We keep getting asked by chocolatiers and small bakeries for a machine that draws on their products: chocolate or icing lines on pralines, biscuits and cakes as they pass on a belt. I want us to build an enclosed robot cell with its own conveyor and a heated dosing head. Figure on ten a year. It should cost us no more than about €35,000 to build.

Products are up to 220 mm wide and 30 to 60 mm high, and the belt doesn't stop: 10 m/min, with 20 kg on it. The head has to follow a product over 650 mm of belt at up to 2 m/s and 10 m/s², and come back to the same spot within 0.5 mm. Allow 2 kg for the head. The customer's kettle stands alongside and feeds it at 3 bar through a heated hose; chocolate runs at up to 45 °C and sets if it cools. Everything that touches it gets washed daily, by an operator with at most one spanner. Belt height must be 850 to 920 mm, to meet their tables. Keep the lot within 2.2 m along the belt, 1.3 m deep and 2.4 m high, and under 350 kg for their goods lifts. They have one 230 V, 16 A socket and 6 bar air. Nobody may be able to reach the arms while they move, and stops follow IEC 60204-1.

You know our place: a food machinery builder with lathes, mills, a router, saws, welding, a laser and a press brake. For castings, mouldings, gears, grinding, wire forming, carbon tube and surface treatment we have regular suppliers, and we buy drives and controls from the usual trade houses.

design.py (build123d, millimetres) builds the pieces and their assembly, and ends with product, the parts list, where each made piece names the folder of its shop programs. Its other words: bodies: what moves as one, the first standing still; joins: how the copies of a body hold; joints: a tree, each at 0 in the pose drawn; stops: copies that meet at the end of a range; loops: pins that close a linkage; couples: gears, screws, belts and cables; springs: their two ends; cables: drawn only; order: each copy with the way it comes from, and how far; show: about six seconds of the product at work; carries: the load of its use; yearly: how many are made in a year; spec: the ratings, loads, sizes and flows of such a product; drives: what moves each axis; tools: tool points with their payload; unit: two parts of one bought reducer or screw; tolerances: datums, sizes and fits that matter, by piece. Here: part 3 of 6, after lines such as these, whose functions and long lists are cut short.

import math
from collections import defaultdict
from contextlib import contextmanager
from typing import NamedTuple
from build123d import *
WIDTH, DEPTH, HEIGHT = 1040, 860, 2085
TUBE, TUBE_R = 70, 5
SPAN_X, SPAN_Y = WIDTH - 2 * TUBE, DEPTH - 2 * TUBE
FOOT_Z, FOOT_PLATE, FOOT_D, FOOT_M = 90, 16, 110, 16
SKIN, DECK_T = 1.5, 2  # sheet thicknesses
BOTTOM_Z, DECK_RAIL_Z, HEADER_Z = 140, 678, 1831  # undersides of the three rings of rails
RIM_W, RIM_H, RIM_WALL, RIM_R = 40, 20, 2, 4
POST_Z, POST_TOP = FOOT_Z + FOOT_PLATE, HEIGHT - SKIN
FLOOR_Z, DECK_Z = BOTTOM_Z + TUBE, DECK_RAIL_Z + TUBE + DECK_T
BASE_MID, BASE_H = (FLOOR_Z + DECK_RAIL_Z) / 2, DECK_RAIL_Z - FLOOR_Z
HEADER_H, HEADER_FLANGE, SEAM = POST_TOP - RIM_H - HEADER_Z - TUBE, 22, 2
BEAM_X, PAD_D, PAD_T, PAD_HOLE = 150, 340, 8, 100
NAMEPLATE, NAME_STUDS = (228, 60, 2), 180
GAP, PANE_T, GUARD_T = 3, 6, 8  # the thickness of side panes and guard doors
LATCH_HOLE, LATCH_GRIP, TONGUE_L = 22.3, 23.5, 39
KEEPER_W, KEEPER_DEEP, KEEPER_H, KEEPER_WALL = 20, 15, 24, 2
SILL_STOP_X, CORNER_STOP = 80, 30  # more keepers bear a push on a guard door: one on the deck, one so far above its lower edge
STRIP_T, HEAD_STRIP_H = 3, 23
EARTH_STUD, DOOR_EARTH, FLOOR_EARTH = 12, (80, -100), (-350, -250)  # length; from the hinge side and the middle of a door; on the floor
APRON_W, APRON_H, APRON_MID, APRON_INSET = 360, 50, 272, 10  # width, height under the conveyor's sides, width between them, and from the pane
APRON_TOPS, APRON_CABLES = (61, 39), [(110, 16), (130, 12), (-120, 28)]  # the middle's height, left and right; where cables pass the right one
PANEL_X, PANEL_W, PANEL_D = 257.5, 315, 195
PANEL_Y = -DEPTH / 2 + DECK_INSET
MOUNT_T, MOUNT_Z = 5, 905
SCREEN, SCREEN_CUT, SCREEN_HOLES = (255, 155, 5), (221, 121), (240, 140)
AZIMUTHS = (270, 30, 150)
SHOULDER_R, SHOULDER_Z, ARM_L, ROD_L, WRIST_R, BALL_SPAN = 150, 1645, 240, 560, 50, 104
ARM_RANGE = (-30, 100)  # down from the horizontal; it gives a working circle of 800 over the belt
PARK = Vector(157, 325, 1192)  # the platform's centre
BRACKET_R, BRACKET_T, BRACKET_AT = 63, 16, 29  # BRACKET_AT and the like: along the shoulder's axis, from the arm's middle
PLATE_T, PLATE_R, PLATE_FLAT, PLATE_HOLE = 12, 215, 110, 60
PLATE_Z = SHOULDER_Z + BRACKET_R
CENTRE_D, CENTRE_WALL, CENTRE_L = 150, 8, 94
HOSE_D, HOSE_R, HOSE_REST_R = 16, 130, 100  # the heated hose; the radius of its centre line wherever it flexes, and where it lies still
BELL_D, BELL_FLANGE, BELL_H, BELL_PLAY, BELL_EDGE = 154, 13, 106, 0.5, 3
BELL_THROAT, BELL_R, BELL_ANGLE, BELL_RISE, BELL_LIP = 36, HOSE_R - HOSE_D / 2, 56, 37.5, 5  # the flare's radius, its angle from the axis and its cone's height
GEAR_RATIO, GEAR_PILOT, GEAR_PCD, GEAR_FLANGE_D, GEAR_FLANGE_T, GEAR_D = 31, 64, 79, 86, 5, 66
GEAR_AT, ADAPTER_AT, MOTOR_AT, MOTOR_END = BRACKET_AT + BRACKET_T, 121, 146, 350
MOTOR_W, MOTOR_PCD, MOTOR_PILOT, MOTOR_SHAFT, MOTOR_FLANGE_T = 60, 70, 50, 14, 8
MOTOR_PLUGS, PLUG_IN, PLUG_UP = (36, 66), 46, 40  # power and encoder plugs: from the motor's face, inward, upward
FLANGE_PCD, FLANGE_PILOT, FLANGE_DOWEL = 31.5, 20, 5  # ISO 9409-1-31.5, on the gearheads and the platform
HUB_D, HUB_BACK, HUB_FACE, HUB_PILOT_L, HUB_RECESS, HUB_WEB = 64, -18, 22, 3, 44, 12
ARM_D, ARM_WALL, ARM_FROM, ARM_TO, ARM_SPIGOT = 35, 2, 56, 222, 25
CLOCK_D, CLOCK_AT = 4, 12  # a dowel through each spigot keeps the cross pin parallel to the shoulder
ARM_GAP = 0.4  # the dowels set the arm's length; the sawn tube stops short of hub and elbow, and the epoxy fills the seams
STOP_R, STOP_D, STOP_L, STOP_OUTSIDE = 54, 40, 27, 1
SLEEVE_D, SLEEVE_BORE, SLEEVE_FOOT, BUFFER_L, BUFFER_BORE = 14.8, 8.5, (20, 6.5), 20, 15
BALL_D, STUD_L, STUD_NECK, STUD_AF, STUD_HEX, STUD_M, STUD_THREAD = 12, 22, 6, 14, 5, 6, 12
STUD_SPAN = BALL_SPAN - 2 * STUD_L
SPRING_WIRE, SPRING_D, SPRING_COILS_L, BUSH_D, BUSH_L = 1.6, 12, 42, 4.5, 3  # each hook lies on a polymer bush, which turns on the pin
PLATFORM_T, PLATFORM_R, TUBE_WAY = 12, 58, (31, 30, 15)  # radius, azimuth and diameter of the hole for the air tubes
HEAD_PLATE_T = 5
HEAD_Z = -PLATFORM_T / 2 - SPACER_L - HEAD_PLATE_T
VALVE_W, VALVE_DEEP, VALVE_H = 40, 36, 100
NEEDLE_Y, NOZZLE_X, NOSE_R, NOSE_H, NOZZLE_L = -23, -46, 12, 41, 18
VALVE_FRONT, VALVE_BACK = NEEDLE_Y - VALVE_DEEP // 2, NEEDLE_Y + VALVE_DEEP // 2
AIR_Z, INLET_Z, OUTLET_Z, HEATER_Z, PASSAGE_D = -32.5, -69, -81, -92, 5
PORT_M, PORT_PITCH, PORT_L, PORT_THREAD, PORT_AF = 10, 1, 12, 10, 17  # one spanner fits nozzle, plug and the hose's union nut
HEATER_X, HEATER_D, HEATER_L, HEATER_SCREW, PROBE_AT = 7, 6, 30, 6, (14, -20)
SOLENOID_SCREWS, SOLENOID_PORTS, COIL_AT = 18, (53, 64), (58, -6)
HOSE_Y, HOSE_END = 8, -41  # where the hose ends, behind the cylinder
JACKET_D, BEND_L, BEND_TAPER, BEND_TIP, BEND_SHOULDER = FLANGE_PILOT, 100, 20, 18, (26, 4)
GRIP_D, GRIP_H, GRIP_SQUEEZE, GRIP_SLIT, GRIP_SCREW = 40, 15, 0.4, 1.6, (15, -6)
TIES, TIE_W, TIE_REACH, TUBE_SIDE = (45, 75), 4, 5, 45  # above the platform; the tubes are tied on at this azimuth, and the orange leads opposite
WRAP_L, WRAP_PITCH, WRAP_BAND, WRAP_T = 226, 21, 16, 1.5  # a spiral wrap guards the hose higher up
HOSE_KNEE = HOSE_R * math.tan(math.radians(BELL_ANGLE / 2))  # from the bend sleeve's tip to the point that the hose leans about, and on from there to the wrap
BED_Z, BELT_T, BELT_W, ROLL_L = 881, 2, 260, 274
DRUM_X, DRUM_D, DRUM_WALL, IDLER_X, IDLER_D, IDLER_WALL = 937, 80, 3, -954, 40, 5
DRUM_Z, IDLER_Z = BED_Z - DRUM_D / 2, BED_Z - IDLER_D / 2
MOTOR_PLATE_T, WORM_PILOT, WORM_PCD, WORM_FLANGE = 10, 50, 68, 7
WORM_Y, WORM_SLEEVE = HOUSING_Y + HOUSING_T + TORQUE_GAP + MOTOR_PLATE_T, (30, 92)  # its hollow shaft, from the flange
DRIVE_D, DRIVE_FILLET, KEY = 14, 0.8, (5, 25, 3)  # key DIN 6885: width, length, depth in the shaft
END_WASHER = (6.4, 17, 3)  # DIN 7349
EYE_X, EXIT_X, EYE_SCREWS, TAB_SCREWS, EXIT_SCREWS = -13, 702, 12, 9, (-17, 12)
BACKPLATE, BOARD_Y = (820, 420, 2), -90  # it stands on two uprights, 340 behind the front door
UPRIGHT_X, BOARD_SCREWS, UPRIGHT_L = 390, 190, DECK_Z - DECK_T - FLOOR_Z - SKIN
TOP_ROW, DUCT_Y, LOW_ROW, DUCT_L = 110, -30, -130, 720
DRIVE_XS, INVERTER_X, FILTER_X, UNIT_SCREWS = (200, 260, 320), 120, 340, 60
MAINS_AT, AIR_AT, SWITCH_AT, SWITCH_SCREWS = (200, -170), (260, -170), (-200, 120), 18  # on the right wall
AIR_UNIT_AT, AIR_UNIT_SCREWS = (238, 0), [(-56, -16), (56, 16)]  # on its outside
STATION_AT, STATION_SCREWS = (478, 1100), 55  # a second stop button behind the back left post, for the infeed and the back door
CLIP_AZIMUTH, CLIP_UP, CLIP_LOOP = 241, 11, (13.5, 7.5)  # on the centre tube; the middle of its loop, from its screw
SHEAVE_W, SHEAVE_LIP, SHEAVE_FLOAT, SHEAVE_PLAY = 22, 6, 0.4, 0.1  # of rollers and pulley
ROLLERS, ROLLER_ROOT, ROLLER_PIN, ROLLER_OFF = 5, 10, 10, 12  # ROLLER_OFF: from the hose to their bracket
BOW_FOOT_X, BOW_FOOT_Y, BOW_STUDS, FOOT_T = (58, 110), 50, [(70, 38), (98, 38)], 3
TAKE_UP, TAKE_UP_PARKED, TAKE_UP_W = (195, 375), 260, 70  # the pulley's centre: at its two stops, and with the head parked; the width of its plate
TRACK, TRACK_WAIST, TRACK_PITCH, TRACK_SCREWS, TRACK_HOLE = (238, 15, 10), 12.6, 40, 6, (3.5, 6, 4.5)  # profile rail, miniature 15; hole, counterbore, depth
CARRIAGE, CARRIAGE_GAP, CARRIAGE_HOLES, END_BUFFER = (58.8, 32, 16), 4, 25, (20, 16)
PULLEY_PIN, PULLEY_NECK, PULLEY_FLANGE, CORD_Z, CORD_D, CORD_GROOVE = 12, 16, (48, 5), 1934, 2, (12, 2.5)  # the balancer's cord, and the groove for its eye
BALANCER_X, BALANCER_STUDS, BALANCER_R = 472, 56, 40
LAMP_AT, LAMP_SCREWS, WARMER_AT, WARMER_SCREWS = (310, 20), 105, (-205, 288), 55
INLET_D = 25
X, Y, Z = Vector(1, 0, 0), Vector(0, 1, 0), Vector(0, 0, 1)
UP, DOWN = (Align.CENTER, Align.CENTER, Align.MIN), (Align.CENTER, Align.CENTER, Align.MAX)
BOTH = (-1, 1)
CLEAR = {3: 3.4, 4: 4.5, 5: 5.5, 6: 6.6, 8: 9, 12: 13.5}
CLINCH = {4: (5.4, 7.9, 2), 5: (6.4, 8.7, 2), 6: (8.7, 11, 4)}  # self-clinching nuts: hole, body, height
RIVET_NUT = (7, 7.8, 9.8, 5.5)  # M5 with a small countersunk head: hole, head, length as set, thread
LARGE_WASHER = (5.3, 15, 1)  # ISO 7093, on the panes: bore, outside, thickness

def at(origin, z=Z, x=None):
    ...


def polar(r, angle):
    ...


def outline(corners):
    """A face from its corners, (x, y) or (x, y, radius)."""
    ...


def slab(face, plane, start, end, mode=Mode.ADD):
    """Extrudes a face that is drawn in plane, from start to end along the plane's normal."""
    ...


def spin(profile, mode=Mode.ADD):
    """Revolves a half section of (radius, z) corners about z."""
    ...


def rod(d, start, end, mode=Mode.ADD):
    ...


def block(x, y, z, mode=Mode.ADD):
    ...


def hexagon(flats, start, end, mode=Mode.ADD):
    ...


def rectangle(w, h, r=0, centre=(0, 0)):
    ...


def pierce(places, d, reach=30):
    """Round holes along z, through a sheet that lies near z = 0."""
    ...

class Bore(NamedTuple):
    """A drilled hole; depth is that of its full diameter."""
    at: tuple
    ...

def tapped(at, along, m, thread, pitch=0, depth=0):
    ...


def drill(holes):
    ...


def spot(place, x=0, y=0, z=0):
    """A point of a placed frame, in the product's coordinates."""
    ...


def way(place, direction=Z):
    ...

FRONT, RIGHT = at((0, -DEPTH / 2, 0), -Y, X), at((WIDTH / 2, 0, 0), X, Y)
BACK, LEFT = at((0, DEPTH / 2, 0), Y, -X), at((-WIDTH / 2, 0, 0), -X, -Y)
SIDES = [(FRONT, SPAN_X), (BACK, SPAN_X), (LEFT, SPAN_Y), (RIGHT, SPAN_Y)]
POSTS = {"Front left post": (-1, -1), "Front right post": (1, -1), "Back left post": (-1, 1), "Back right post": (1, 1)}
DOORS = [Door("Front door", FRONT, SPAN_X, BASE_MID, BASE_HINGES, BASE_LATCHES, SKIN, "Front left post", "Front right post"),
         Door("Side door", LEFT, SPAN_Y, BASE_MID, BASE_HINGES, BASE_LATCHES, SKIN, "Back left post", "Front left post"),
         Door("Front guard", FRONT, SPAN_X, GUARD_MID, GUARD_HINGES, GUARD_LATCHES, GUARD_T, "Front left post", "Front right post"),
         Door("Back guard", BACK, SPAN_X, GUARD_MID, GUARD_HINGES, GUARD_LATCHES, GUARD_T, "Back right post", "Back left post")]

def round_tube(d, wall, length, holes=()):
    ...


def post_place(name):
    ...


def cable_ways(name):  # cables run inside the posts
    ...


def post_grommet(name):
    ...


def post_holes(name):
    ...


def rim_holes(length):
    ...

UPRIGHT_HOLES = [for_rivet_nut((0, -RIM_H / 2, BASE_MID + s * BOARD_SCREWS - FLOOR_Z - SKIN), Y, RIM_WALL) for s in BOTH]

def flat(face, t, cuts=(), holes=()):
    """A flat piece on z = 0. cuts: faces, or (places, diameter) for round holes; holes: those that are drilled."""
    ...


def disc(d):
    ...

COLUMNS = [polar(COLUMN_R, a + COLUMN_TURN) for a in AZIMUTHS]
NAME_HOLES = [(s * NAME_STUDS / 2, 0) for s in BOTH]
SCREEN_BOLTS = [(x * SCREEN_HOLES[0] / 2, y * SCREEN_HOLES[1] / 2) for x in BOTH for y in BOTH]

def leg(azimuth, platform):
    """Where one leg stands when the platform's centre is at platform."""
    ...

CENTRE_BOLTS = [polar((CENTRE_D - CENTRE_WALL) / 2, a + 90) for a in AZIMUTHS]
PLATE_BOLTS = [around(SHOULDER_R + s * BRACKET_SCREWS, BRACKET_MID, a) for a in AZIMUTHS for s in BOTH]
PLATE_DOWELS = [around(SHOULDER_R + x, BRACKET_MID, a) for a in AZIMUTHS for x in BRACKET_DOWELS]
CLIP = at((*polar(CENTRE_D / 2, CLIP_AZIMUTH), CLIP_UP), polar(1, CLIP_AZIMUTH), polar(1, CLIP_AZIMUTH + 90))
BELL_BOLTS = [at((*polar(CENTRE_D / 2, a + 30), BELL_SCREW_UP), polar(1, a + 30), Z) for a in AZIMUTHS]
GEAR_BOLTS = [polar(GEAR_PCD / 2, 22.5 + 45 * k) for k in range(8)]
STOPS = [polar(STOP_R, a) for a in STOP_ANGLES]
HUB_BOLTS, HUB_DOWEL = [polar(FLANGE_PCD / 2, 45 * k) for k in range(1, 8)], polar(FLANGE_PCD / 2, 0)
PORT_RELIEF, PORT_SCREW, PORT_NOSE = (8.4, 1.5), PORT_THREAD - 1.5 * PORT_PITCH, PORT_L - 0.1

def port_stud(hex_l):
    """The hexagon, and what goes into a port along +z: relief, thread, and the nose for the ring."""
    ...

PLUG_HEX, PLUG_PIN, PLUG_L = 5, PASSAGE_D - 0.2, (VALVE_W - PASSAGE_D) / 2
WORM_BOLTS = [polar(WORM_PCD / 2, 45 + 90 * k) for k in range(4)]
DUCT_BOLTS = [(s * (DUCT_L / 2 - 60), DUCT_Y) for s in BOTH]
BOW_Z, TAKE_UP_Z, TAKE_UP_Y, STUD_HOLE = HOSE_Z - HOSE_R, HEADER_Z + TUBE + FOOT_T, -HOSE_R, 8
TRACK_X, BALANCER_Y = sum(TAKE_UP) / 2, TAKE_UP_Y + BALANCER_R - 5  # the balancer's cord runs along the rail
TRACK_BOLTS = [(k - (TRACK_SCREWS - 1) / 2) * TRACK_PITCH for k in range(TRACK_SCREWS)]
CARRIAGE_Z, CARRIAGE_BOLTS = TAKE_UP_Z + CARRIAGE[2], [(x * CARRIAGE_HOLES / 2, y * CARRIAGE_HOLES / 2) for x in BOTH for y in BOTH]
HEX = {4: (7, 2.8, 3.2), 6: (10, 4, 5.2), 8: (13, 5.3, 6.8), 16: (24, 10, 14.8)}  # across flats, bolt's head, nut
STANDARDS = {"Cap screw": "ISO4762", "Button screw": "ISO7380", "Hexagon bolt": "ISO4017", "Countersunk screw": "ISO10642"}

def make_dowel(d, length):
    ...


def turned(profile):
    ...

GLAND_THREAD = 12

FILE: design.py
def make_mains_inlet():
    with BuildPart() as inlet:
        spin([(0, -GLAND_THREAD), (INLET_D / 2, -GLAND_THREAD), (INLET_D / 2, 0), (20, 0), (20, 6), (17, 6), (17, 28), (14, 28), (14, 8), (0, 8)])
        with Locations((0, 0, 8)), PolarLocations(7, 3):
            Cylinder(2, 16, align=UP)
    return inlet.part


LUG_T, LUG_L, LOCK_WASHER_T = 0.8, 22, 1.6


def make_earth_lug():
    with BuildPart() as lug:
        slab(outline([(-6, -6, 6), (10, -6, 3), (10, 6, 3), (-6, 6, 6)]), Plane.XY, 0, LUG_T)
        slab(Pos(0, 3) * disc(5.6), Plane.YZ, 9, LUG_L)
        slab(Pos(0, 3) * disc(3.6), Plane.YZ, 12, LUG_L, Mode.SUBTRACT)
        pierce([(0, 0)], 6.4)
    return lug.part


def make_star_knob():
    with BuildPart() as knob:
        rod(32, 10, 20)
        pierce([polar(19, a) for a in range(0, 360, 60)], 12)
        rod(14, 0, 10)
        rod(6, -30, 0)
    return knob.part


# ---------------------------------------------------------------- bought drives; z is measured from the arm's middle
MOTOR_BOLTS = [polar(MOTOR_PCD / 2, 45 + 90 * k) for k in range(4)]
ADAPTER_HOLES = [tapped((*p, MOTOR_AT), -Z, 5, 11) for p in MOTOR_BOLTS]
OUTPUT_HOLES = [tapped((*p, HUB_FACE), Z, 5, 9) for p in HUB_BOLTS]
HUB_CLAMP = at((11, -4.5, 134), -Y, X)  # under the head of the screw that draws the clamping hub shut
OUTPUT_BEARINGS, MOTOR_BEARINGS = (41, 56), (MOTOR_AT + 4, MOTOR_AT + 112)


def make_gearhead_case():
    pilot, r = GEAR_PILOT / 2 - 0.01, GEAR_D / 2
    with BuildPart() as case:
        spin([(0, 33), (pilot - 0.5, 33), (pilot, 33.5), (pilot, GEAR_AT), (GEAR_FLANGE_D / 2, GEAR_AT), (GEAR_FLANGE_D / 2, GEAR_AT + GEAR_FLANGE_T),
            (r, GEAR_AT + GEAR_FLANGE_T),
              (r, 84), (r - 2, 86), (r - 2, 112), (r - 4, 114), (r - 4, ADAPTER_AT), (0, ADAPTER_AT)])
        slab(rectangle(MOTOR_W + 2, MOTOR_W + 2, 5), Plane.XY, ADAPTER_AT, MOTOR_AT)
        spin([(0, 33), (28, 33), (28, 68), (26, 68), (26, 106), (10.05, 106), (10.05, 114), (19, 114), (19, MOTOR_AT - 4), (MOTOR_PILOT / 2, MOTOR_AT - 4),
            (MOTOR_PILOT / 2, MOTOR_AT), (0, MOTOR_AT)], Mode.SUBTRACT)
        pierce([(*p, GEAR_AT) for p in GEAR_BOLTS], CLEAR[4], 10)
        slab(disc(8), Plane(HUB_CLAMP), 0, MOTOR_W, Mode.SUBTRACT)  # for the key
        drill(ADAPTER_HOLES)
    return case.part

def make_gearhead_output():  # flange and planet carrier
    with BuildPart() as output:
        spin([(FLANGE_PILOT / 2, HUB_FACE), (20, HUB_FACE), (20, 68.1), (24, 68.1), (24, 104), (6, 104), (6, 70), (0, 70), (0, HUB_FACE + 4),
            (FLANGE_PILOT / 2, HUB_FACE + 4)])
        with Locations(*[(*polar(15.5, a), z) for a in range(0, 360, 120) for z in (78, 95)]):
            Cylinder(10, 12)  # two stages of three planets
        drill(OUTPUT_HOLES + [Bore((*HUB_DOWEL, HUB_FACE), Z, FLANGE_DOWEL, 7)])
    return output.part


def make_gearhead_input():  # sun wheels and clamping hub
    with BuildPart() as hub:
        spin([(0, 72), (5.3, 72), (5.3, 104.5), (10, 104.5), (10, 114.1), (16, 114.1), (16, 140), (MOTOR_SHAFT / 2, 140), (MOTOR_SHAFT / 2, 115), (0, 115)])
        block((0, 16), (-0.5, 0.5), (118, 140), Mode.SUBTRACT)
        slab(disc(7.5), Plane(HUB_CLAMP), 0, 12, Mode.SUBTRACT)
        slab(disc(CLEAR[4]), Plane(HUB_CLAMP), -4.5, 0, Mode.SUBTRACT)
        slab(disc(4), Plane(HUB_CLAMP), -20, -4.5, Mode.SUBTRACT)
    return hub.part


def make_gearhead_plug():
    return turned([(0, -5), (4, -5), (4, 0), (5.5, 0), (5.5, 1, 0.8), (0, 1)])


def make_gearhead_bearing():
    return round_tube(56, 7.95, 12)


def make_gearhead_seal():
    return turned([(21, 0), (28.15, 0), (28.15, 6), (26, 6), (26, 2), (22.5, 2), (22, 5), (20.2, 5), (19.3, 4)])  # its lip is drawn as it is before fitting


def make_servo_case():
    with BuildPart() as case:
        slab(rectangle(MOTOR_W, MOTOR_W, 5), Plane.XY, MOTOR_AT, MOTOR_END - 4)
        slab(rectangle(MOTOR_W - 6, MOTOR_W - 6, 12), Plane.XY, MOTOR_END - 4, MOTOR_END)
        fillet(case.faces().sort_by(Axis.Z)[-1].edges(), 3)
        slab(Pos(0, MOTOR_END - 50) * disc(16), Plane.XZ, -MOTOR_W / 2 - 3, 1 - MOTOR_W / 2)  # breather
        rod(MOTOR_PILOT - 0.02, MOTOR_AT - 3, MOTOR_AT)
        for x, y in MOTOR_BOLTS:  # room for the screws' heads and their key
            slab(rectangle(22, 22, 5, (x + math.copysign(6, x), y + math.copysign(6, y))), Plane.XY, MOTOR_AT + MOTOR_FLANGE_T, MOTOR_END, Mode.SUBTRACT)
        pierce([(*p, MOTOR_AT) for p in MOTOR_BOLTS], CLEAR[5], 10)
        a, b = MOTOR_BEARINGS
        spin([(0, MOTOR_AT - 3), (7.5, MOTOR_AT - 3), (7.5, a), (17.5, a), (17.5, a + 11), (27, a + 11), (27, b), (17.5, b), (17.5, b + 11), (27, b + 11),
            (27, MOTOR_END - 6), (0, MOTOR_END - 6)], Mode.SUBTRACT)
        for z in MOTOR_PLUGS:  # angled sockets with their plugs
            block((-PLUG_IN - 10, -MOTOR_W / 2), (-11, 11), (MOTOR_AT + z - 11, MOTOR_AT + z + 11))
            slab(Pos(-PLUG_IN, MOTOR_AT + z) * disc(19), Plane.XZ, 10, PLUG_UP)
    return case.part


def make_servo_stator():
    return turned([(15.5, MOTOR_AT + 28), (18, MOTOR_AT + 28), (18, MOTOR_AT + 19, 3), (26, MOTOR_AT + 19, 3), (26, MOTOR_AT + 28), (27, MOTOR_AT + 28),
                   (27, MOTOR_AT + 98), (26, MOTOR_AT + 98), (26, MOTOR_AT + 107, 3), (18, MOTOR_AT + 107, 3), (18, MOTOR_AT + 98), (15.5, MOTOR_AT + 98)])


def make_servo_rotor():  # shaft, magnets, brake disc and code disc
    with BuildPart() as rotor:
        for d, start, end in ((MOTOR_SHAFT, -30, 186), (20, 15.1, 111.9), (30, 28, 98), (46, 128, 131), (36, 176, 177.5)):
            rod(d, MOTOR_AT + start, MOTOR_AT + end)
    return rotor.part


def make_servo_bearing():
    return round_tube(35, 10.45, 11)


def make_servo_brake():
    return turned([(8, MOTOR_AT + 123), (27, MOTOR_AT + 123), (27, MOTOR_AT + 162), (8, MOTOR_AT + 162), (8, MOTOR_AT + 131.1), (24, MOTOR_AT + 131.1),
        (24, MOTOR_AT + 127.9), (8, MOTOR_AT + 127.9)])


def make_servo_encoder():
    return turned([(8, MOTOR_AT + 162), (22, MOTOR_AT + 162), (22, MOTOR_AT + 192), (0, MOTOR_AT + 192), (0, MOTOR_AT + 188), (20, MOTOR_AT + 188),
        (20, MOTOR_AT + 174), (8, MOTOR_AT + 174)])


def make_rod_spring():
    """From pin to pin along z; its loops lie in the xz plane."""
    wire, eye, start = SPRING_WIRE, (BUSH_D + SPRING_WIRE) / 2 + 0.05, (BALL_SPAN - SPRING_COILS_L) / 2
    with BuildPart() as spring:
        rod(SPRING_D, start, BALL_SPAN - start)
        rod(SPRING_D - 2 * wire, start + 1, BALL_SPAN - start - 1, Mode.SUBTRACT)
        rod(wire - 0.1, eye, start + 0.5)
        rod(wire - 0.1, BALL_SPAN - start - 0.5, BALL_SPAN - eye)
        with Locations(*[Location((0, 0, z), (90, 0, 0)) for z in (0, BALL_SPAN)]):
            Torus(eye, wire / 2)
    return spring.part


# The worm gearmotor, from its flange on the drum's axis: x along the belt, y up, z toward the front.
WORM_AXIS = Plane((0, 30, -61), x_dir=Y, z_dir=-X)


def make_worm_gearbox():
    with BuildPart() as box:
        spin([(0, 3), (WORM_PILOT / 2, 3), (WORM_PILOT / 2, 0), (40, 0), (40, -WORM_FLANGE), (25, -WORM_FLANGE), (25, -30), (0, -30)])
        slab(rectangle(80, 102, 8, (0, 11)), Plane.XY, -92, -30)
        slab(disc(50), WORM_AXIS, 0, 50)
        slab(disc(90), WORM_AXIS, 50, 58)
        rod(24, -92, 3, Mode.SUBTRACT)
        spin([(0, -28), (12.55, -28), (12.55, -50), (20.1, -50), (20.1, -72), (12.55, -72), (12.55, -92), (0, -92)], Mode.SUBTRACT)
        pierce(WORM_BOLTS, CLEAR[6], 10)
    return box.part


def make_worm_sleeve():
    with BuildPart() as sleeve:
        near, far = (-z for z in WORM_SLEEVE)
        spin([(DRIVE_D / 2, near - 1), (DRIVE_D / 2 + 1, near), (12.5, near), (12.5, -50.1), (20, -50.1), (20, -71.9), (12.5, -71.9), (12.5, far), (DRIVE_D / 2, far)])
        block((0, DRIVE_D / 2 + 2.3), (-KEY[0] / 2, KEY[0] / 2), (far, near), Mode.SUBTRACT)
    return sleeve.part


def make_belt_motor():
    with BuildPart() as motor:
        slab(outline([polar(r, a + k) for a in range(0, 360, 20) for r, k in ((48, 0), (55, 3), (55, 8), (48, 11))]), WORM_AXIS, 72, 195)
        slab(disc(100), WORM_AXIS, 58, 72)
        slab(disc(112), WORM_AXIS, 195, 237)
        block((-165, -90), (-5, 65), (-146, -105))  # terminal box
    return motor.part


def make_belt_encoder():
    with BuildPart() as encoder:
        slab(disc(58), WORM_AXIS, 237, 272)
    return encoder.part


BELT_SAG = 2 * math.degrees(math.atan2(IDLER_Z - DRUM_Z, DRUM_X - IDLER_X))  # the fall of the lower strand


def make_belt():
    def loop(more):
        ends = [[Vector(x, z) + Vector(*polar(d / 2 + more, a)) for a in angles]
                for x, z, d, angles in ((IDLER_X, IDLER_Z, IDLER_D, (90, 180, 270 - BELT_SAG)), (DRUM_X, DRUM_Z, DRUM_D, (270 - BELT_SAG, 0, 90)))]
        return Wire([Edge.make_three_point_arc(*ends[0]), Edge.make_line(ends[0][2], ends[1][0]), Edge.make_three_point_arc(*ends[1]),
            Edge.make_line(ends[1][2], ends[0][0])])

    with BuildPart() as belt:
        slab(Face(loop(BELT_T), [loop(0)]), Plane.XZ, -BELT_W / 2, BELT_W / 2)
    return belt.part


# ---------------------------------------------------------------- bought sensors, valves and controls
def make_hose_tail():  # a swivelling elbow, whose union nut looks along +x
    rise, riser = HOSE_END - INLET_Z, Plane((0, 0, VALVE_BACK - HOSE_Y), Y, X)
    with BuildPart() as tail:
        port_stud(PLUG_HEX)
        rod(PORT_AF, VALVE_BACK - HOSE_Y - PORT_AF / 2, -PLUG_HEX)
        slab(disc(12), riser, 0, rise)
        slab(outline([polar(PORT_AF / math.sqrt(3), a) for a in range(0, 360, 60)]), riser, rise - 14, rise)
        rod(4, VALVE_BACK - HOSE_Y - 2, PORT_NOSE, Mode.SUBTRACT)
        slab(disc(PASSAGE_D), riser, -2, rise, Mode.SUBTRACT)
    return tail.part


# Connectors M8, A-coded (IEC 61076-2-104); their contacts and keys aren't drawn
M8_THREAD, M8_IN, ANGLED_PLUG, STRAIGHT_PLUG, SOCKET_FACE, SOCKET_TAIL = 7, 6, (16, 16), 40, 3, 12
COIL_TOP, PROBE_HEX, HEATER_COLLAR = HEAD_PLATE_T + 1, 4, 3


def make_angled_plug():
    arm, high = ANGLED_PLUG
    with BuildPart() as plug:
        spin([(4, 0), (5, 0), (5, 9), (4.5, 9), (4.5, high + 4.5, 2), (0, high + 4.5), (0, M8_IN + 0.5), (4, M8_IN + 0.5)])
        slab(Pos(0, high) * disc(8), Plane.YZ, 0, arm)
    return plug.part


def make_lead_plug():
    return turned([(0, -M8_IN), (4, -M8_IN), (4, 0), (5, 0), (5, 9), (4.5, 9), (4.5, 28), (3.2, STRAIGHT_PLUG), (0, STRAIGHT_PLUG)])


def make_lead_socket():
    floor = SOCKET_FACE - M8_THREAD
    return turned([(0, -SOCKET_TAIL), (5, -SOCKET_TAIL), (5, 0), (6.5, 0), (6.5, SOCKET_FACE), (4, SOCKET_FACE), (4, floor), (0, floor)])


def make_solenoid_valve():
    """In the head's coordinates"""
    face = VALVE_W / 2
    with BuildPart() as valve:
        block((face, face + 8), (NEEDLE_Y - 8, NEEDLE_Y + 8), (AIR_Z - SOLENOID_SCREWS - 4.5, AIR_Z + SOLENOID_SCREWS + 4.5))
        block((face + 8, 70), (NEEDLE_Y - 9, NEEDLE_Y + 9), (AIR_Z - 11, AIR_Z + 11))
        slab(rectangle(16, 16, 0, COIL_AT), Plane.XY, AIR_Z - 11, -3)
        slab(Pos(*COIL_AT) * disc(8), Plane.XY, -3, COIL_TOP + M8_THREAD)
        with Locations(*[(x, NEEDLE_Y, AIR_Z + 11) for x in SOLENOID_PORTS]):
            Cylinder(4.5, 9, align=UP)
        drill([Bore((x, NEEDLE_Y, AIR_Z + 20), -Z, 4.1, 20) for x in SOLENOID_PORTS] + [Bore((face, NEEDLE_Y, AIR_Z), X, 2.5, SOLENOID_PORTS[0] - face)])
        drill([Bore((face + 8, NEEDLE_Y, AIR_Z + s * SOLENOID_SCREWS), -X, CLEAR[3], 9) for s in BOTH])
    return valve.part


CARTRIDGE_D = HEATER_D - 0.04


def make_cartridge_heater():
    with BuildPart() as heater:
        add(make_dowel(CARTRIDGE_D, HEATER_L))
        rod(CARTRIDGE_D, 0, 1)
        rod(9, -HEATER_COLLAR, 0)
        rod(8, -HEATER_COLLAR - M8_THREAD, -HEATER_COLLAR)
    return heater.part


def make_probe():
    with BuildPart() as probe:
        rod(5, -7, 0)
        hexagon(10, 0, PROBE_HEX)
        rod(8, PROBE_HEX, PROBE_HEX + M8_THREAD)
    return probe.part


def make_p_clip():  # band and lining are drawn as one
    x, z = CLIP_LOOP
    with BuildPart() as clip:
        slab(outline([(-6, -6, 4), (x, -6), (x, 6), (-6, 6, 4)]), Plane.XY, 0, CLIP_T)
        slab(Pos(x, z) * disc(2 * z - 0.2), Plane.XZ, -6, 6)
        slab(Pos(x, z) * disc(10), Plane.XZ, -6, 6, Mode.SUBTRACT)
        pierce([(0, 0)], 5.3)
    return clip.part


def make_cable_tie():
    """Round the hose's jacket, with the tubes at one end and the leads at the other."""
    r, end = JACKET_D / 2, JACKET_D / 2 + TIE_REACH
    with BuildPart() as tie:
        slab(rectangle(2 * end + 2, JACKET_D + 2, r + 1), Plane.XY, -TIE_W / 2, TIE_W / 2)
        slab(rectangle(2 * end, JACKET_D, r), Plane.XY, -TIE_W / 2, TIE_W / 2, Mode.SUBTRACT)
        block((-2.5, 2.5), (r + 0.5, r + 5), (-TIE_W / 2 - 1, TIE_W / 2 + 1))
    return tie.part


GRIP_Z = -PLATFORM_T / 2 - GRIP_H


def make_bend_sleeve():  # slit, so that it goes on behind the union nut; it bends with the hose, but is drawn straight
    r, bore, seat, (shoulder, high) = JACKET_D / 2, HOSE_D / 2, PLATFORM_T / 2, BEND_SHOULDER
    with BuildPart() as sleeve:
        spin([(bore, GRIP_Z - 1), (r - 0.5, GRIP_Z - 1), (r, GRIP_Z), (r, seat), (shoulder / 2, seat), (shoulder / 2, seat + high, 1.5), (r, seat + high, 1),
            (r, BEND_L - BEND_TAPER), (BEND_TIP / 2, BEND_L), (bore, BEND_L)])
        block((-shoulder, 0), (-0.25, 0.25), (GRIP_Z - 1, BEND_L), Mode.SUBTRACT)
    return sleeve.part


GRIP_HEAD = at((*GRIP_SCREW, GRIP_H / 2), -Y, X)  # under the head of the screw that draws the collar shut
GRIP_THREAD = tapped((GRIP_SCREW[0], GRIP_SLIT / 2, GRIP_H / 2), Y, 5, 16)


def make_clamp_collar():  # drawn shut
    with BuildPart() as collar:
        add(round_tube(GRIP_D, (GRIP_D - JACKET_D + GRIP_SQUEEZE) / 2, GRIP_H))
        chamfer(collar.edges().filter_by(GeomType.CIRCLE), 0.5)
        block((0, GRIP_D), (-GRIP_SLIT / 2, GRIP_SLIT / 2), (0, GRIP_H), Mode.SUBTRACT)
        slab(disc(9), Plane(GRIP_HEAD), 0, GRIP_D / 2, Mode.SUBTRACT)
        slab(disc(CLEAR[5]), Plane(GRIP_HEAD), GRIP_SCREW[1], 0, Mode.SUBTRACT)
        slab(disc(5), Plane(GRIP_HEAD), -GRIP_D, GRIP_SCREW[1], Mode.SUBTRACT)
    return collar.part


def make_spiral_wrap():
    middle = (JACKET_D - WRAP_T) / 2
    with BuildPart() as wrap:
        with BuildLine():
            Helix(WRAP_PITCH, WRAP_L - WRAP_BAND, middle, center=(0, 0, WRAP_BAND / 2))
        with BuildSketch(Plane.XZ), Locations((middle, WRAP_BAND / 2)):
            Rectangle(WRAP_T, WRAP_BAND)
        sweep(is_frenet=True)
    return wrap.part


CLIP_T = 1.6


def sheave(root, lip, bore):
    """A wheel with a round groove for the hose; its ball bearings aren't drawn"""
    with BuildPart() as wheel:
        rod(2 * (root + lip), -SHEAVE_W / 2, SHEAVE_W / 2)
        rod(bore + SHEAVE_PLAY, -SHEAVE_W, SHEAVE_W, Mode.SUBTRACT)
        r = HOSE_D / 2 + 0.5
        spin([(root, -r, r), (root + 2 * HOSE_D, -r), (root + 2 * HOSE_D, r), (root, r, r)], Mode.SUBTRACT)
    return wheel.part


def make_hose_roller():
    return sheave(ROLLER_ROOT, SHEAVE_LIP, ROLLER_PIN)


def make_roller_stud():  # from the bracket's face
    r, (collar, head) = ROLLER_PIN / 2, (ROLLER_OFF + s * (SHEAVE_W + SHEAVE_FLOAT) / 2 for s in BOTH)
    with BuildPart() as stud:
        spin([(0, -EARTH_STUD), (2.4, -EARTH_STUD), (3, 0.6 - EARTH_STUD), (3, 0), (r + 1.5, 0), (r + 1.5, collar), (r, collar), (r, head), (r + 1.5, head),
            (r + 1.5, head + 3, 0.5), (0, head + 3)])
        hexagon(4, head - 1, head + 3, Mode.SUBTRACT)
    return stud.part


def make_hose_pulley():
    root = HOSE_R - HOSE_D / 2
    with BuildPart() as pulley:
        add(sheave(root, HOSE_D / 2 + SHEAVE_LIP, PULLEY_PIN))
        for s in BOTH:  # a web joins hub and rim
            spin([(20, s * 3), (root - 8, s * 3), (root - 8, s * SHEAVE_W), (20, s * SHEAVE_W)], Mode.SUBTRACT)
    return pulley.part


def track_section(play=0):
    (_, w, h), waist = TRACK, TRACK_WAIST / 2 + play
    half = [(w / 2 + play, 0), (w / 2 + play, 0.45 * h), (waist, 0.6 * h), (waist, 0.7 * h), (w / 2 + play, 0.8 * h), (w / 2 + play, h + play)]
    return outline([*half, *[(-y, z) for y, z in half[::-1]]])


def make_take_up_rail():
    hole, head, sink = TRACK_HOLE
    with BuildPart() as track:
        slab(track_section(), Plane.YZ, -TRACK[0] / 2, TRACK[0] / 2)
        with Locations(*[(x, 0, TRACK[2]) for x in TRACK_BOLTS]):
            CounterBoreHole(hole / 2, head / 2, sink)
    return track.part


CARRIAGE_THREADS = [tapped((*p, CARRIAGE[2]), -Z, 3, 4) for p in CARRIAGE_BOLTS]


def make_take_up_carriage():
    length, w, h = CARRIAGE
    with BuildPart() as carriage:
        slab(rectangle(length, w, 1), Plane.XY, CARRIAGE_GAP, h)
        slab(track_section(0.1), Plane.YZ, -length, length, Mode.SUBTRACT)
        drill(CARRIAGE_THREADS)
    return carriage.part


def make_take_up_buffer():
    d, h = END_BUFFER
    return turned([(STUD_HOLE / 2, 0), (d / 2, 0), (d / 2, h, 1.5), (0, h), (0, EARTH_STUD + 1), (3, EARTH_STUD + 1), (3, 1.5), (STUD_HOLE / 2, 1.5)])


def make_balancer():
    cord = CORD_Z - TAKE_UP_Z
    with BuildPart() as balancer:
        slab(rectangle(36, 2 * BALANCER_STUDS + 20, 4), Plane.XY, 0, FOOT_T)
        spin([(0, FOOT_T), (15, FOOT_T), (15, cord - 18), (BALANCER_R, cord - 18, 6), (BALANCER_R, cord + 18, 6), (0, cord + 18)])
        slab(Pos(5 - BALANCER_R, cord) * disc(10), Plane.YZ, -BALANCER_R, 0)  # where the cord leaves
        pierce([(0, s * BALANCER_STUDS) for s in BOTH], STUD_HOLE, FOOT_T)
    return balancer.part


AIR_BLOCK = (44, 50, 60)  # width, height and depth of the regulator, and of the dump valve beside it


def make_air_regulator():
    w, h, deep = AIR_BLOCK
    with BuildPart() as unit:
        slab(rectangle(3 * w, h, 4), Plane.XY, 0, FOOT_T)
        slab(rectangle(2 * w, h, 3), Plane.XY, FOOT_T, deep)
        for x, d, start, end in ((-w / 2, 36, h / 2, h / 2 + 75), (-w / 2, 32, -h / 2 - 35, -h / 2), (w / 2, 24, -h / 2 - 40, -h / 2)):  # bowl, knob and coil
            slab(Pos(x, deep / 2) * disc(d), Plane.XZ, start, end)
        slab(Pos(0, deep / 2) * disc(14), Plane.YZ, -w - 22, -w)  # the coupling for works air
        slab(Pos(w / 2) * disc(16), Plane.XY, deep, deep + 20)  # silencer
        pierce(AIR_UNIT_SCREWS, CLEAR[6], FOOT_T)
    return unit.part


EYE_HOLES = [tapped((s * EYE_SCREWS, 0, 0), Z, 3, 7) for s in BOTH]


def make_photocell():
    with BuildPart() as cell:
        slab(rectangle(32, 22, 2), Plane.XY, 0, 13)
        rod(12, 13, 14)
        drill(EYE_HOLES)
    return cell.part


def make_reflector():
    return flat(rectangle(32, 16, 2), 4)


SCREEN_THREADS = [tapped((*p, 0), Z, 4, 4) for p in SCREEN_BOLTS]
DISPLAY = (205, 115)


def make_screen_case():
    with BuildPart() as case:
        slab(rectangle(*SCREEN[:2], 5), Plane.XY, 0, SCREEN[2])
        slab(rectangle(SCREEN_CUT[0] - 1, SCREEN_CUT[1] - 1, 4), Plane.XY, -32, 0)
        slab(rectangle(DISPLAY[0] + 2.4, DISPLAY[1] + 2.4), Plane.XY, SCREEN[2] - 1.5, SCREEN[2], Mode.SUBTRACT)
        with Locations(*SCREEN_BOLTS):
            Cylinder(2, 4, align=UP, mode=Mode.SUBTRACT)
    return case.part


def make_screen_glass():
    return flat(rectangle(*DISPLAY), 1.5)


def make_stop_button():
    return turned([(0, -13), (11, -13), (11, 0), (14.75, 0), (14.75, 11), (9, 11), (9, 20), (20, 20, 1.5), (20, 39, 9.5), (0, 39)])


def make_reset_button():
    return turned([(0, -30), (9, -30), (9, -13), (11, -13), (11, 0), (14.75, 0), (14.75, 6, 1), (11, 6), (11, 5), (0, 5)])


STATION_DEEP = 45


def make_stop_station():
    with BuildPart() as station:
        slab(rectangle(40, 2 * STATION_SCREWS + 16, 4), Plane.XY, 0, FOOT_T)
        slab(rectangle(40, 90, 4), Plane.XY, FOOT_T, STATION_DEEP)
        rod(22, STATION_DEEP - 13, STATION_DEEP, Mode.SUBTRACT)
        pierce([(0, s * STATION_SCREWS) for s in BOTH], CLEAR[5])
    return station.part


def make_stop_contacts():
    with BuildPart() as contacts:
        slab(rectangle(29.5, 29.5, 2), Plane.XY, -19, -13)
        for s in BOTH:
            block((s * 5 - 4.85, s * 5 + 4.85), (-19, 19), (-47, -19))
    return contacts.part


SWITCH_HOLES = [tapped((s * SWITCH_SCREWS, s * SWITCH_SCREWS, -SKIN), -Z, 4, 10) for s in BOTH]


def make_switch_body():
    with BuildPart() as body:
        slab(rectangle(48, 48, 4), Plane.XY, -60, -SKIN)
        rod(6, -SKIN, 0)
        drill(SWITCH_HOLES)
    return body.part


def make_switch_knob():
    with BuildPart() as knob:
        slab(rectangle(64, 64, 6), Plane.XY, 0, 5)
        pierce([h.at[:2] for h in SWITCH_HOLES], CLEAR[4])
        rod(36, 5, 12)
        slab(rectangle(12, 44, 4), Plane.XY, 12, 32)
    return knob.part


LAMP_HOLES = [tapped((s * LAMP_SCREWS, 0, 0), -Z, 5, 8) for s in BOTH]
WARMER_HOLES = [tapped((0, s * WARMER_SCREWS, 0), -Z, 5, 8) for s in BOTH]


def make_lamp():
    with BuildPart() as lamp:
        slab(outline([(-20, 0), (20, 0), (20, -16, 8), (-20, -16, 8)]), Plane.YZ, -132, 132)
        drill(LAMP_HOLES)
    return lamp.part


def make_cell_heater():
    with BuildPart() as heater:
        spin([(0, 0), (80, 0), (80, -18, 10), (52, -46, 10), (0, -46)])
        for r in (12, 22, 32, 42):  # the outlet's grille
            spin([(r - 5, -46), (r, -46), (r, -34), (r - 5, -34)], Mode.SUBTRACT)
        drill(WARMER_HOLES)
    return heater.part


def make_din_rail(length):  # EN 60715 TH 35 x 7.5
    with BuildPart() as rail:
        slab(outline([(-13.5, 0), (13.5, 0), (13.5, 6.5), (17.5, 6.5), (17.5, 7.5), (12.5, 7.5), (12.5, 1), (-12.5, 1), (-12.5, 7.5), (-17.5, 7.5),
            (-17.5, 6.5), (-13.5, 6.5)]), Plane.YZ, 0, length)
        pierce([(20, 0), (length - 20, 0)], CLEAR[5])
    return rail.part


DUCT_H, DUCT_DEEP, DUCT_PITCH = 50, 60, 20


def make_duct():
    with BuildPart() as duct:
        block((-DUCT_L / 2, DUCT_L / 2), (-DUCT_H / 2, DUCT_H / 2), (0, DUCT_DEEP))
        block((-DUCT_L / 2, DUCT_L / 2), (2 - DUCT_H / 2, DUCT_H / 2 - 2), (2, DUCT_DEEP), Mode.SUBTRACT)
        with Locations((0, 0, 10)), GridLocations(DUCT_PITCH, 0, DUCT_L // DUCT_PITCH - 1, 1):
            Box(10, DUCT_H, DUCT_DEEP, align=UP, mode=Mode.SUBTRACT)
        pierce([(x, 0) for x, _ in DUCT_BOLTS], CLEAR[5])
    return duct.part


# Units on the rails: what is bought, x, row, width, height, depth, grams, finish
MODULES = {"Controller": ("motion controller 24 V 20 W, EtherCAT, with 16 inputs, 16 outputs on a supply of their own, and three for Pt100",
               -280, TOP_ROW, 160, 100, 90, 900, "dark grey plastic"),
           "Power supply": ("rail power supply 230 V to 24 V 10 A 240 W", -140, TOP_ROW, 60, 125, 115, 1000, "aluminium"),
           "Safety relay": ("safety relay 24 V, two channels, manual reset, with instant contacts and contacts delayed by 0.3 s",
               -60, TOP_ROW, 45, 100, 110, 350, "yellow plastic"),
           "Breakers": ("circuit breakers C16, C6 and C6 with residual current device, 230 V", -320, LOW_ROW, 72, 85, 70, 480, "light grey plastic"),
           "Contactor": ("contactor 18 A, coil 24 V, with mirror contact", -240, LOW_ROW, 45, 80, 85, 380, "grey plastic"),
           "Heater relay": ("solid state relays, coil 24 V, one for 230 V and two for 24 V, 5 A, each with its fuse", -120, LOW_ROW, 54, 90, 70, 250, "black plastic"),
           "Terminals": ("terminal strip, 60 ways 2.5 mm2, 24 A, with earth and fuse terminals", 80, LOW_ROW, 312, 60, 48, 660, "grey plastic")}
# Units that are screwed on: what is bought, width, height, depth, grams, finish
BOXES = {"Servo drive": ("servo drive 230 V 400 W, 2.8 A, 8.5 A peak, safe torque off, brake output 24 V", 48, 106, 150, 900, "dark grey plastic"),
         "Inverter": ("frequency inverter 230 V 200 W, 1.6 A, safe torque off", 68, 106, 110, 900, "light grey plastic"),
         "Mains filter": ("mains filter 230 V 16 A", 55, 106, 50, 500, "aluminium")}


def make_module(w, h, deep):
    with BuildPart() as module:
        slab(outline([(-h / 2, 3), (h / 2, 3), (h / 2, deep - 20), (h / 2 - 14, deep - 20), (h / 2 - 14, deep), (14 - h / 2, deep), (14 - h / 2, deep - 20),
            (-h / 2, deep - 20)]), Plane.YZ, -w / 2, w / 2)
        block((-w, w), (-15.5, 15.5), (0, 7.5), Mode.SUBTRACT)
        block((-w, w), (-17.5, 17.5), (6.5, 7.5), Mode.SUBTRACT)  # its clip grips the rail's lips
        with Locations((0, 0, deep - 20)), GridLocations(10, h - 14, int(w // 10), 2):
            Cylinder(2.5, 5, align=DOWN, mode=Mode.SUBTRACT)  # terminal screws
    return module.part


def make_box(w, h, deep):
    with BuildPart() as box:
        slab(rectangle(w, 2 * UNIT_SCREWS + 14, 3), Plane.XY, 0, 3)
        slab(rectangle(w, h, 2), Plane.XY, 3, deep)
        pierce([(0, s * UNIT_SCREWS) for s in BOTH], CLEAR[5])
        with Locations((0, 0, deep)), GridLocations(0, 30, 1, 3):
            Box(16, 20, 8, align=UP)  # sockets
    return box.part


# ---------------------------------------------------------------- where each copy goes, in the order of assembly
PLACES, BODIES, JOINS, ORDER, JOINTS, STOPPED = defaultdict(list), defaultdict(list, frame=[]), [], [], [], []
FASTENERS, bench = {}, [ORDER]


def copy(piece, place, body="frame"):
    PLACES[piece].append(place)
    BODIES[body].append(name := f"{piece}-{len(PLACES[piece])}")
    return name


def put(names, side=Z, travel=30, **how):
    bench[-1].append({"put": names, **(how or {"from": list(side), "travel": travel})})
    return names


def fit(piece, place, side=Z, travel=30, body="frame", **how):
    return put([copy(piece, place, body)], side, travel, **how)[0]


def screws(kind, m, length, places, body="frame", travel=0, washer=None, **how):
    piece = f"{kind} M{m}x{length}"
    if washer:
        put([copy(washer, p, body) for p in places], way(places[0]), 5)
        places = [p * Pos(0, 0, {"Large washer M5": LARGE_WASHER, "End washer": END_WASHER}[washer][2]) for p in places]
    if kind in STANDARDS:
        FASTENERS[piece] = f"{STANDARDS[kind]} M{m}x{length}"
    return put([copy(piece, p, body) for p in places], way(places[0]), travel or length + 1, **how)


def join(how, name, *others):
    JOINS.extend([name, other, how] for other in others)


@contextmanager
def aside(name, side=Z, travel=30, **how):
    """What is fitted inside this block is built on the bench, and then put in as one."""
    bench.append([])
    yield
    steps = bench.pop()
    bench[-1].append({"group": name, "steps": steps})
    put(["@" + name], side, travel, **how)


def hinge(name, on, moves, point, axis, **more):
    JOINTS.append({"name": name, "type": "hinge", "on": on, "moves": moves, "at": list(point), "axis": list(axis), **more})


def gland(place, wall, piece="Gland"):
    fit(piece, place, way(place), GLAND_THREAD + 1)
    fit(piece + " nut", place * FLIP * Pos(0, 0, wall), -way(place), GLAND_THREAD)


def nuts_on(studs):
    """On studs that pass through a foot or a bracket."""
    put([copy("Lock washer", p * Pos(0, 0, FOOT_T)) for p in studs], way(studs[0]), 12)
    put([copy("Nut M6", p * Pos(0, 0, FOOT_T + LOCK_WASHER_T)) for p in studs], way(studs[0]), 12)


def clinch_nuts(sheet, place, holes, wall):
    sizes = {hole: m for m, (hole, *_) in CLINCH.items()}
    for along in dict.fromkeys(tuple(h.along) for h in holes):
        nuts = [copy(f"Clinch nut M{sizes[h.d]}", place * at(Vector(h.at) + h.along * wall, along)) for h in holes if tuple(h.along) == along]
        join("press", sheet, *put(nuts, way(place, along), 5))


def rivet_nuts(tube, place, holes):
    holes = [h for h in holes if h.d == RIVET_NUT[0]]
    for out in dict.fromkeys(rounded_way(-h.along) for h in holes):
        nuts = [copy("Rivet nut", place * at(h.at, out)) for h in holes if rounded_way(-h.along) == out]
        join("crimp", tube, *put(nuts, way(place, out), RIVET_NUT[2] + 1))  # they are set with a pulling tool


def rounded_way(direction):
    return tuple(round(v) for v in direction)


def earth_point(place, angles, body="frame"):
    """Ring terminals, lock washer and nut on a stud; gives the terminals' places."""
    lugs = [place * Pos(0, 0, k * LUG_T) * Rot(0, 0, angle) for k, angle in enumerate(angles)]
    for lug in lugs:
        fit("Earth lug", lug, way(place), 20, body)
    fit("Lock washer", place * Pos(0, 0, len(lugs) * LUG_T), way(place), 20, body)
    fit("Nut M6", place * Pos(0, 0, len(lugs) * LUG_T + LOCK_WASHER_T), way(place), 20, body)
    return lugs


def earth_stud(sheet, place, angles, body="frame"):
    join("weld", fit("Weld stud", place, way(place), 20, body), sheet)
    return earth_point(place * Pos(0, 0, 1), angles, body)


FLIP = Rot(180, 0, 0)
EARTH_LUGS = {}
BALANCER, TRACK_AT = Pos(BALANCER_X, BALANCER_Y, TAKE_UP_Z), Pos(TRACK_X, TAKE_UP_Y, TAKE_UP_Z)
BOW_FEET, BALANCER_FEET = [Pos(*p, HEADER_Z) for p in BOW_STUDS], [BALANCER * Pos(0, s * BALANCER_STUDS) for s in BOTH]
BUFFER_FEET = [Pos(end + s * (CARRIAGE[0] + END_BUFFER[0]) / 2, TAKE_UP_Y, TAKE_UP_Z) for end, s in zip(TAKE_UP, BOTH)]
SIDE_POSTS = [("Front left post-1", "Front right post-1"), ("Back right post-1", "Back left post-1"), ("Back left post-1", "Front left post-1"),
    ("Front right post-1", "Back right post-1")]


def rail(k, z, travel=80):
    side, span = SIDES[k]
    name = fit("Long rail" if span == SPAN_X else "Short rail", side * at((-span / 2, z + TUBE / 2, -TUBE / 2), X, Z), way(side), travel)
    join("weld", name, *SIDE_POSTS[k])
    return name

def build_frame():
    """All welds are TIG, ground and passivated."""
    def stand(name, side):
        fit(name, Pos(post_place(name)), side, 80)

    stand("Front left post", Z)
    bottom = [rail(0, BOTTOM_Z), rail(2, BOTTOM_Z)]
    stand("Front right post", X)
    stand("Back left post", Y)
    bottom += [rail(1, BOTTOM_Z), rail(3, BOTTOM_Z)]
    stand("Back right post", X)
    for name in POSTS:
        join("weld", fit("Foot plate", Pos(post_place(name) - Z * FOOT_PLATE), -Z), name + "-1")
    join("weld", fit("Floor", Pos(0, 0, FLOOR_Z), Z, HEIGHT - FLOOR_Z), *bottom)
    middle = [rail(k, DECK_RAIL_Z) for k in range(4)]
    uprights = put([copy("Upright", Pos(s * UPRIGHT_X, BOARD_Y + BACKPLATE[2] + RIM_H / 2, FLOOR_Z + SKIN)) for s in BOTH], Z, 80)
    join("weld", "Floor-1", *uprights)
    for upright, place in zip(uprights, PLACES["Upright"]):
        rivet_nuts(upright, place, UPRIGHT_HOLES)
    join("weld", deck := fit("Deck", Pos(0, 0, DECK_Z - DECK_T), Z, HEIGHT - DECK_RAIL_Z), *middle, *uprights, *[name + "-1" for name in POSTS])
    top = [rail(k, HEADER_Z) for k in range(4)]
    beams = [fit("Short rail", at((s * BEAM_X, -SPAN_Y / 2, HEADER_Z + TUBE / 2), Y, X * -s), Z, 260) for s in BOTH]
    for beam in beams:
        join("weld", beam, *top[:2])
    join("weld", pad := fit("Roof pad", Pos(0, 0, HEADER_Z - PAD_T), -Z), *beams)
    join("weld", take_up := fit("Slide plate", Pos(0, 0, HEADER_Z + TUBE)), beams[1], top[3])
    for host, feet in ((pad, BOW_FEET), (take_up, BALANCER_FEET + BUFFER_FEET)):
        join("weld", host, *put([copy("Weld stud", p) for p in feet], Z, 20))
    join("weld", fit("Ceiling", Pos(0, 0, HEADER_Z - SKIN), path=[[0, 0, -20], [0, -DEPTH, 0]]), *top[:2])
    for k, (side, span) in enumerate(SIDES):
        header = fit(("Front header", "Back header", "Side header", "Side header")[k], side * Pos(0, HEADER_Z + TUBE + HEADER_H / 2), way(side))
        rim = fit("Long rim" if span == SPAN_X else "Short rim", side * at((-span / 2, POST_TOP - RIM_H / 2, -RIM_W / 2), X, -Z), Z)
        join("weld", header, top[k])
        join("weld", rim, *SIDE_POSTS[k])
        rivet_nuts(rim, PLACES[rim[:-2]][-1], rim_holes(span))
    join("weld", fit("Back wall", BACK * Pos(0, BASE_MID), Y), *SIDE_POSTS[1], bottom[2], middle[1])
    join("weld", fit("Right wall", RIGHT * Pos(0, BASE_MID), X), *SIDE_POSTS[3], bottom[3], middle[3])
    join("weld", fit("Panel mount", at((PANEL_X, PANEL_Y + MOUNT_T, DECK_Z), -Y, X), -Y), deck, "Front right post-1")
    for side, piece in ((LEFT, "Left apron"), (RIGHT, "Right apron")):
        join("weld", fit(piece, side * Pos(0, DECK_Z, -APRON_INSET)), deck)
    keepers = {}
    for k, door in enumerate(DOORS):
        edge, out = door.span / 2 - KEEPER_W / 2, way(door.side)
        if door.thick == GUARD_T:
            behind, corner = -GUARD_T - KEEPER_DEEP / 2, (MOUNT_Z if door.side is FRONT else DECK_Z) + CORNER_STOP
            keepers[door.name] = [fit("Keeper", door.side * at((edge, z + KEEPER_H / 2, behind), -Y, X), out)
                for z in (door.middle - door.latches, door.middle + door.latches, corner)]
            join("weld", door.latch_post + "-1", *keepers[door.name])
            join("weld", fit("Keeper", door.side * at((SILL_STOP_X - KEEPER_H, DECK_Z + KEEPER_W / 2, behind), X, Y), out), deck)
            join("weld", fit("Head strip", door.side * Pos(0, HEADER_Z - HEAD_STRIP_H / 2, -GUARD_T - STRIP_T), out), top[k - 2])
        else:
            face = door.side * Pos(0, door.middle, -LATCH_GRIP)
            strips = [*[fit("Door stop", face * Pos(s * edge, 0), out) for s in BOTH],
                      *[fit(door.name.replace("door", "sill"), face * Pos(0, s * (BASE_H - KEEPER_W) / 2), out) for s in BOTH]]
            for strip, host in zip(strips, (door.hinge_post + "-1", door.latch_post + "-1", bottom[k], middle[2 * k])):
                join("weld", strip, host)
            keepers[door.name] = [fit(door.name.replace("door", "gasket"), face * Pos(0, 0, STRIP_T), out)]
            join("glue", *keepers[door.name], *strips)  # self-adhesive
    EARTH_LUGS["Floor"] = earth_stud("Floor-1", Pos(*FLOOR_EARTH, FLOOR_Z + SKIN), (0, 180, 90))
    for name in POSTS:
        rivet_nuts(name + "-1", Pos(post_place(name)), post_holes(name))
        foot = Pos(post_place(name) - Z * POST_Z)
        with aside(name.replace("post", "foot"), -Z, 45):
            put([copy("Foot base", foot), copy("Foot stud", foot)])
            fit("Nut M16", foot * Pos(0, 0, FOOT_Z - HEX[FOOT_M][2]), Z, 50)
    join("glue", "Roof pad-1", fit("Pad trim", Pos(0, 0, HEADER_Z)))  # the trims are self-adhesive
    for name, (x, _) in POSTS.items():
        if cable_ways(name):
            join("press", name + "-1", *put([copy(post_grommet(name), at(mouth, X * -x)) for mouth in cable_ways(name)], X * -x, 10))
    join("press", "Ceiling-1", *put([copy("Ceiling grommet", Pos(*p, HEADER_Z)) for p in (LAMP_AT, WARMER_AT)]))
    join("press", "Right apron-1", *put([copy("Ceiling grommet", RIGHT * Pos(y, DECK_Z + z, SKIN - APRON_INSET)) for y, z in APRON_CABLES], X, 10))
    name_at = FRONT * Pos(0, HEADER_Z + TUBE + HEADER_H / 2)
    with aside("nameplate", -Y):
        plate = fit("Nameplate", name_at)
        join("press", plate, *put([copy("Clinch stud", name_at * Pos(*p, NAMEPLATE[2]) * FLIP) for p in NAME_HOLES], -Y, 12))
    put([copy("Nut M4", name_at * Pos(*p, -SKIN) * FLIP) for p in NAME_HOLES], Y, 10)
    return keepers


LEGS = [leg(a, PARK) for a in AZIMUTHS]
LEAD_CLIP, BELL_Z = Pos(0, 0, PLATE_Z - CENTRE_L) * CLIP, PLATE_Z - CENTRE_L - BELL_FLANGE


def build_drives():
    """Screws and ball studs of delta, head and conveyor go in with food-grade thread locker."""
    plate, top = Pos(0, 0, PLATE_Z), PLATE_Z + PLATE_T
    with aside("delta", path=[[0, 0, -40], [0, -DEPTH, 0]]):
        base = fit("Base plate", plate)
        join("glue", base, fit("Plate trim", Pos(0, 0, top)))
        for p in COLUMNS:
            fit("Column", Pos(*p, top))
            screws("Countersunk screw", 12, 35, [plate * Pos(*p) * FLIP])
        fit("Centre tube", Pos(0, 0, PLATE_Z - CENTRE_L), -Z)
        screws("Cap screw", 4, 20, [Pos(*p, top) for p in CENTRE_BOLTS])
        fit("Bell mouth", Pos(0, 0, BELL_Z), -Z, BELL_H)
        for bolt in BELL_BOLTS:
            screws("Button screw", 4, 20, [Pos(0, 0, PLATE_Z - CENTRE_L) * bolt])
        fit("P-clip", LEAD_CLIP, way(LEAD_CLIP), 20)
        screws("Button screw", 5, 8, [LEAD_CLIP * Pos(0, 0, CLIP_T)])
        join("press", base, *put([copy("Dowel 5x20", plate * Pos(*p, -8)) for p in PLATE_DOWELS], -Z, 14))
        for k, l in enumerate(LEGS):
            drive, axis, arm, body = l.drive, way(l.drive), l.drive * Rot(0, 0, l.angle), f"arm {k + 1}"
            fit("Drive bracket", drive * Pos(0, 0, BRACKET_AT), -Z)
            screws("Cap screw", 8, 25, [Pos(*p, top) for p in PLATE_BOLTS[2 * k:2 * k + 2]])
            put([copy("Gearhead case", drive), copy("Gearhead output", arm, body), copy("Gearhead input", drive, f"rotor {k + 1}"),
                copy("Gearhead seal", drive * Pos(0, 0, 34)),
                 *[copy("Gearhead bearing", drive * Pos(0, 0, z)) for z in OUTPUT_BEARINGS]], axis, 30)
            screws("Cap screw", 4, 16, [drive * Pos(*p, GEAR_AT + GEAR_FLANGE_T) for p in GEAR_BOLTS])
            stops = [drive * Pos(*p, BRACKET_AT) * FLIP for p in STOPS]
            for n, (stop, side) in enumerate(zip(stops, (way(drive, X), -Z)), 2 * k + 1):
                with aside(f"stop {n}", side, 90):
                    fit("Stop sleeve", stop)
                    fit("Arm stop", stop * Pos(0, 0, SLEEVE_FOOT[1]), -axis, STOP_L)
            screws("Flange bolt", 8, 40, [stop * Pos(0, 0, STOP_L) for stop in stops])
            with aside(body, -axis, 15):
                hub = fit("Arm hub", arm, body=body)
                join("press", hub, fit("Dowel 5x16", arm * Pos(*HUB_DOWEL, HUB_FACE - 10), axis, 12, body))
                tube = fit("Arm tube", arm * at((ARM_FROM + ARM_GAP, 0, 0), X, Z), way(arm, X), ARM_SPIGOT + 5, body)
                with aside(f"elbow {k + 1}", way(arm, X), ARM_SPIGOT + 5):
                    elbow = fit("Elbow", arm * at((ARM_TO, 0, 0), X, Z), body=body)
                    join("press", elbow, fit("Cross pin", arm * Pos(ARM_L, 0, -STUD_SPAN / 2), axis, 50, body))
                join("glue", tube, hub, elbow)
                for host, x in ((hub, ARM_FROM + CLOCK_AT), (elbow, ARM_TO - CLOCK_AT)):
                    join("press", host, fit("Dowel 4x35", arm * Pos(x, 0, -ARM_D / 2), axis, ARM_D + 1, body))
                for s in BOTH:
                    fit("Ball stud", arm * at((ARM_L, 0, s * BALL_SPAN / 2), Z * -s, X), axis * s, STUD_THREAD + 1, body)
            screws("Cap screw", 5, 20, [arm * Pos(*p, HUB_FACE - HUB_WEB) * FLIP for p in HUB_BOLTS], body)
            hinge(f"shoulder {k + 1}", "frame", body, drive.position, axis, range=[a - l.angle for a in ARM_RANGE])
            hinge(f"rotor {k + 1}", "frame", f"rotor {k + 1}", spot(drive, 0, 0, MOTOR_AT), axis)
        for k, l in enumerate(LEGS):
            put([*[copy(piece, l.drive) for piece in ("Servo case", "Servo stator", "Servo brake", "Servo encoder")], copy("Servo rotor", l.drive, f"rotor {k + 1}"),
                 *[copy("Servo bearing", l.drive * Pos(0, 0, z)) for z in MOTOR_BEARINGS]], way(l.drive), 35)
            screws("Cap screw", 4, 12, [l.drive * HUB_CLAMP], f"rotor {k + 1}", MOTOR_W)
            join("clamp", f"Gearhead input-{k + 1}", f"Servo rotor-{k + 1}")
            join("press", f"Gearhead case-{k + 1}", fit("Gearhead plug", l.drive * HUB_CLAMP * Pos(0, 0, MOTOR_W / 2 + 1 + HUB_CLAMP.position.Y)))
            screws("Cap screw", 5, 16, [l.drive * Pos(*p, MOTOR_AT + MOTOR_FLANGE_T) for p in MOTOR_BOLTS])
    screws("Cap screw", 12, 30, [Pos(*p, HEADER_Z) for p in COLUMNS])


HEAD = Pos(PARK + Z * HEAD_Z)
LOOPS, SPRINGS = [], []


def build_platform():
    on = dict(body="platform")
    fit("Platform", Pos(PARK), **on)
    for l in LEGS:
        for s in BOTH:
            fit("Ball stud", at(l.wrist + way(l.drive) * (s * BALL_SPAN / 2), way(l.drive) * -s, way(l.drive, X)), way(l.drive) * s, STUD_THREAD + 1, **on)


def build_hose_grip():
    on, collar = dict(body="platform"), Pos(PARK + Z * GRIP_Z)
    sleeve = fit("Bend sleeve", Pos(PARK) * Rot(0, 0, TUBE_SIDE), Z, 30, **on)
    join("clamp", fit("Clamp collar", collar, -Z, GRIP_H + 5, **on), sleeve)
    screws("Cap screw", 5, 16, [collar * GRIP_HEAD], **on)
    join("tie", sleeve, *put([copy("Cable tie", Pos(PARK + Z * z) * Rot(0, 0, TUBE_SIDE), **on) for z in TIES], in_place="tied"))


def hose_run(platform):
    """The taut hose, from its knee over the bend sleeve to the one in the bell mouth."""
    return Z * (BELL_Z + BELL_RISE - BEND_L - HOSE_KNEE) - platform


def hose_lean(platform):
    return hose_run(platform).normalized()


def hose_out(platform):
    """The length that this takes, with both knees rounded."""
    lean = math.radians(Z.get_angle(hose_run(platform)))
    return hose_run(platform).length - 2 * HOSE_R * (2 * math.tan(lean / 2) - lean)


LEAN, KNEE = hose_lean(PARK), PARK + Z * (BEND_L + HOSE_KNEE)
WRAP = Pos(KNEE) * Location((0, 0, 0), Z.cross(LEAN), Z.get_angle(LEAN)) * Pos(0, 0, HOSE_KNEE) * Rot(0, 0, TUBE_SIDE)
HOSE_STRAIGHT = hose_run(PARK).length - 2 * HOSE_KNEE  # from the wrap's lower end to the bend in the bell mouth
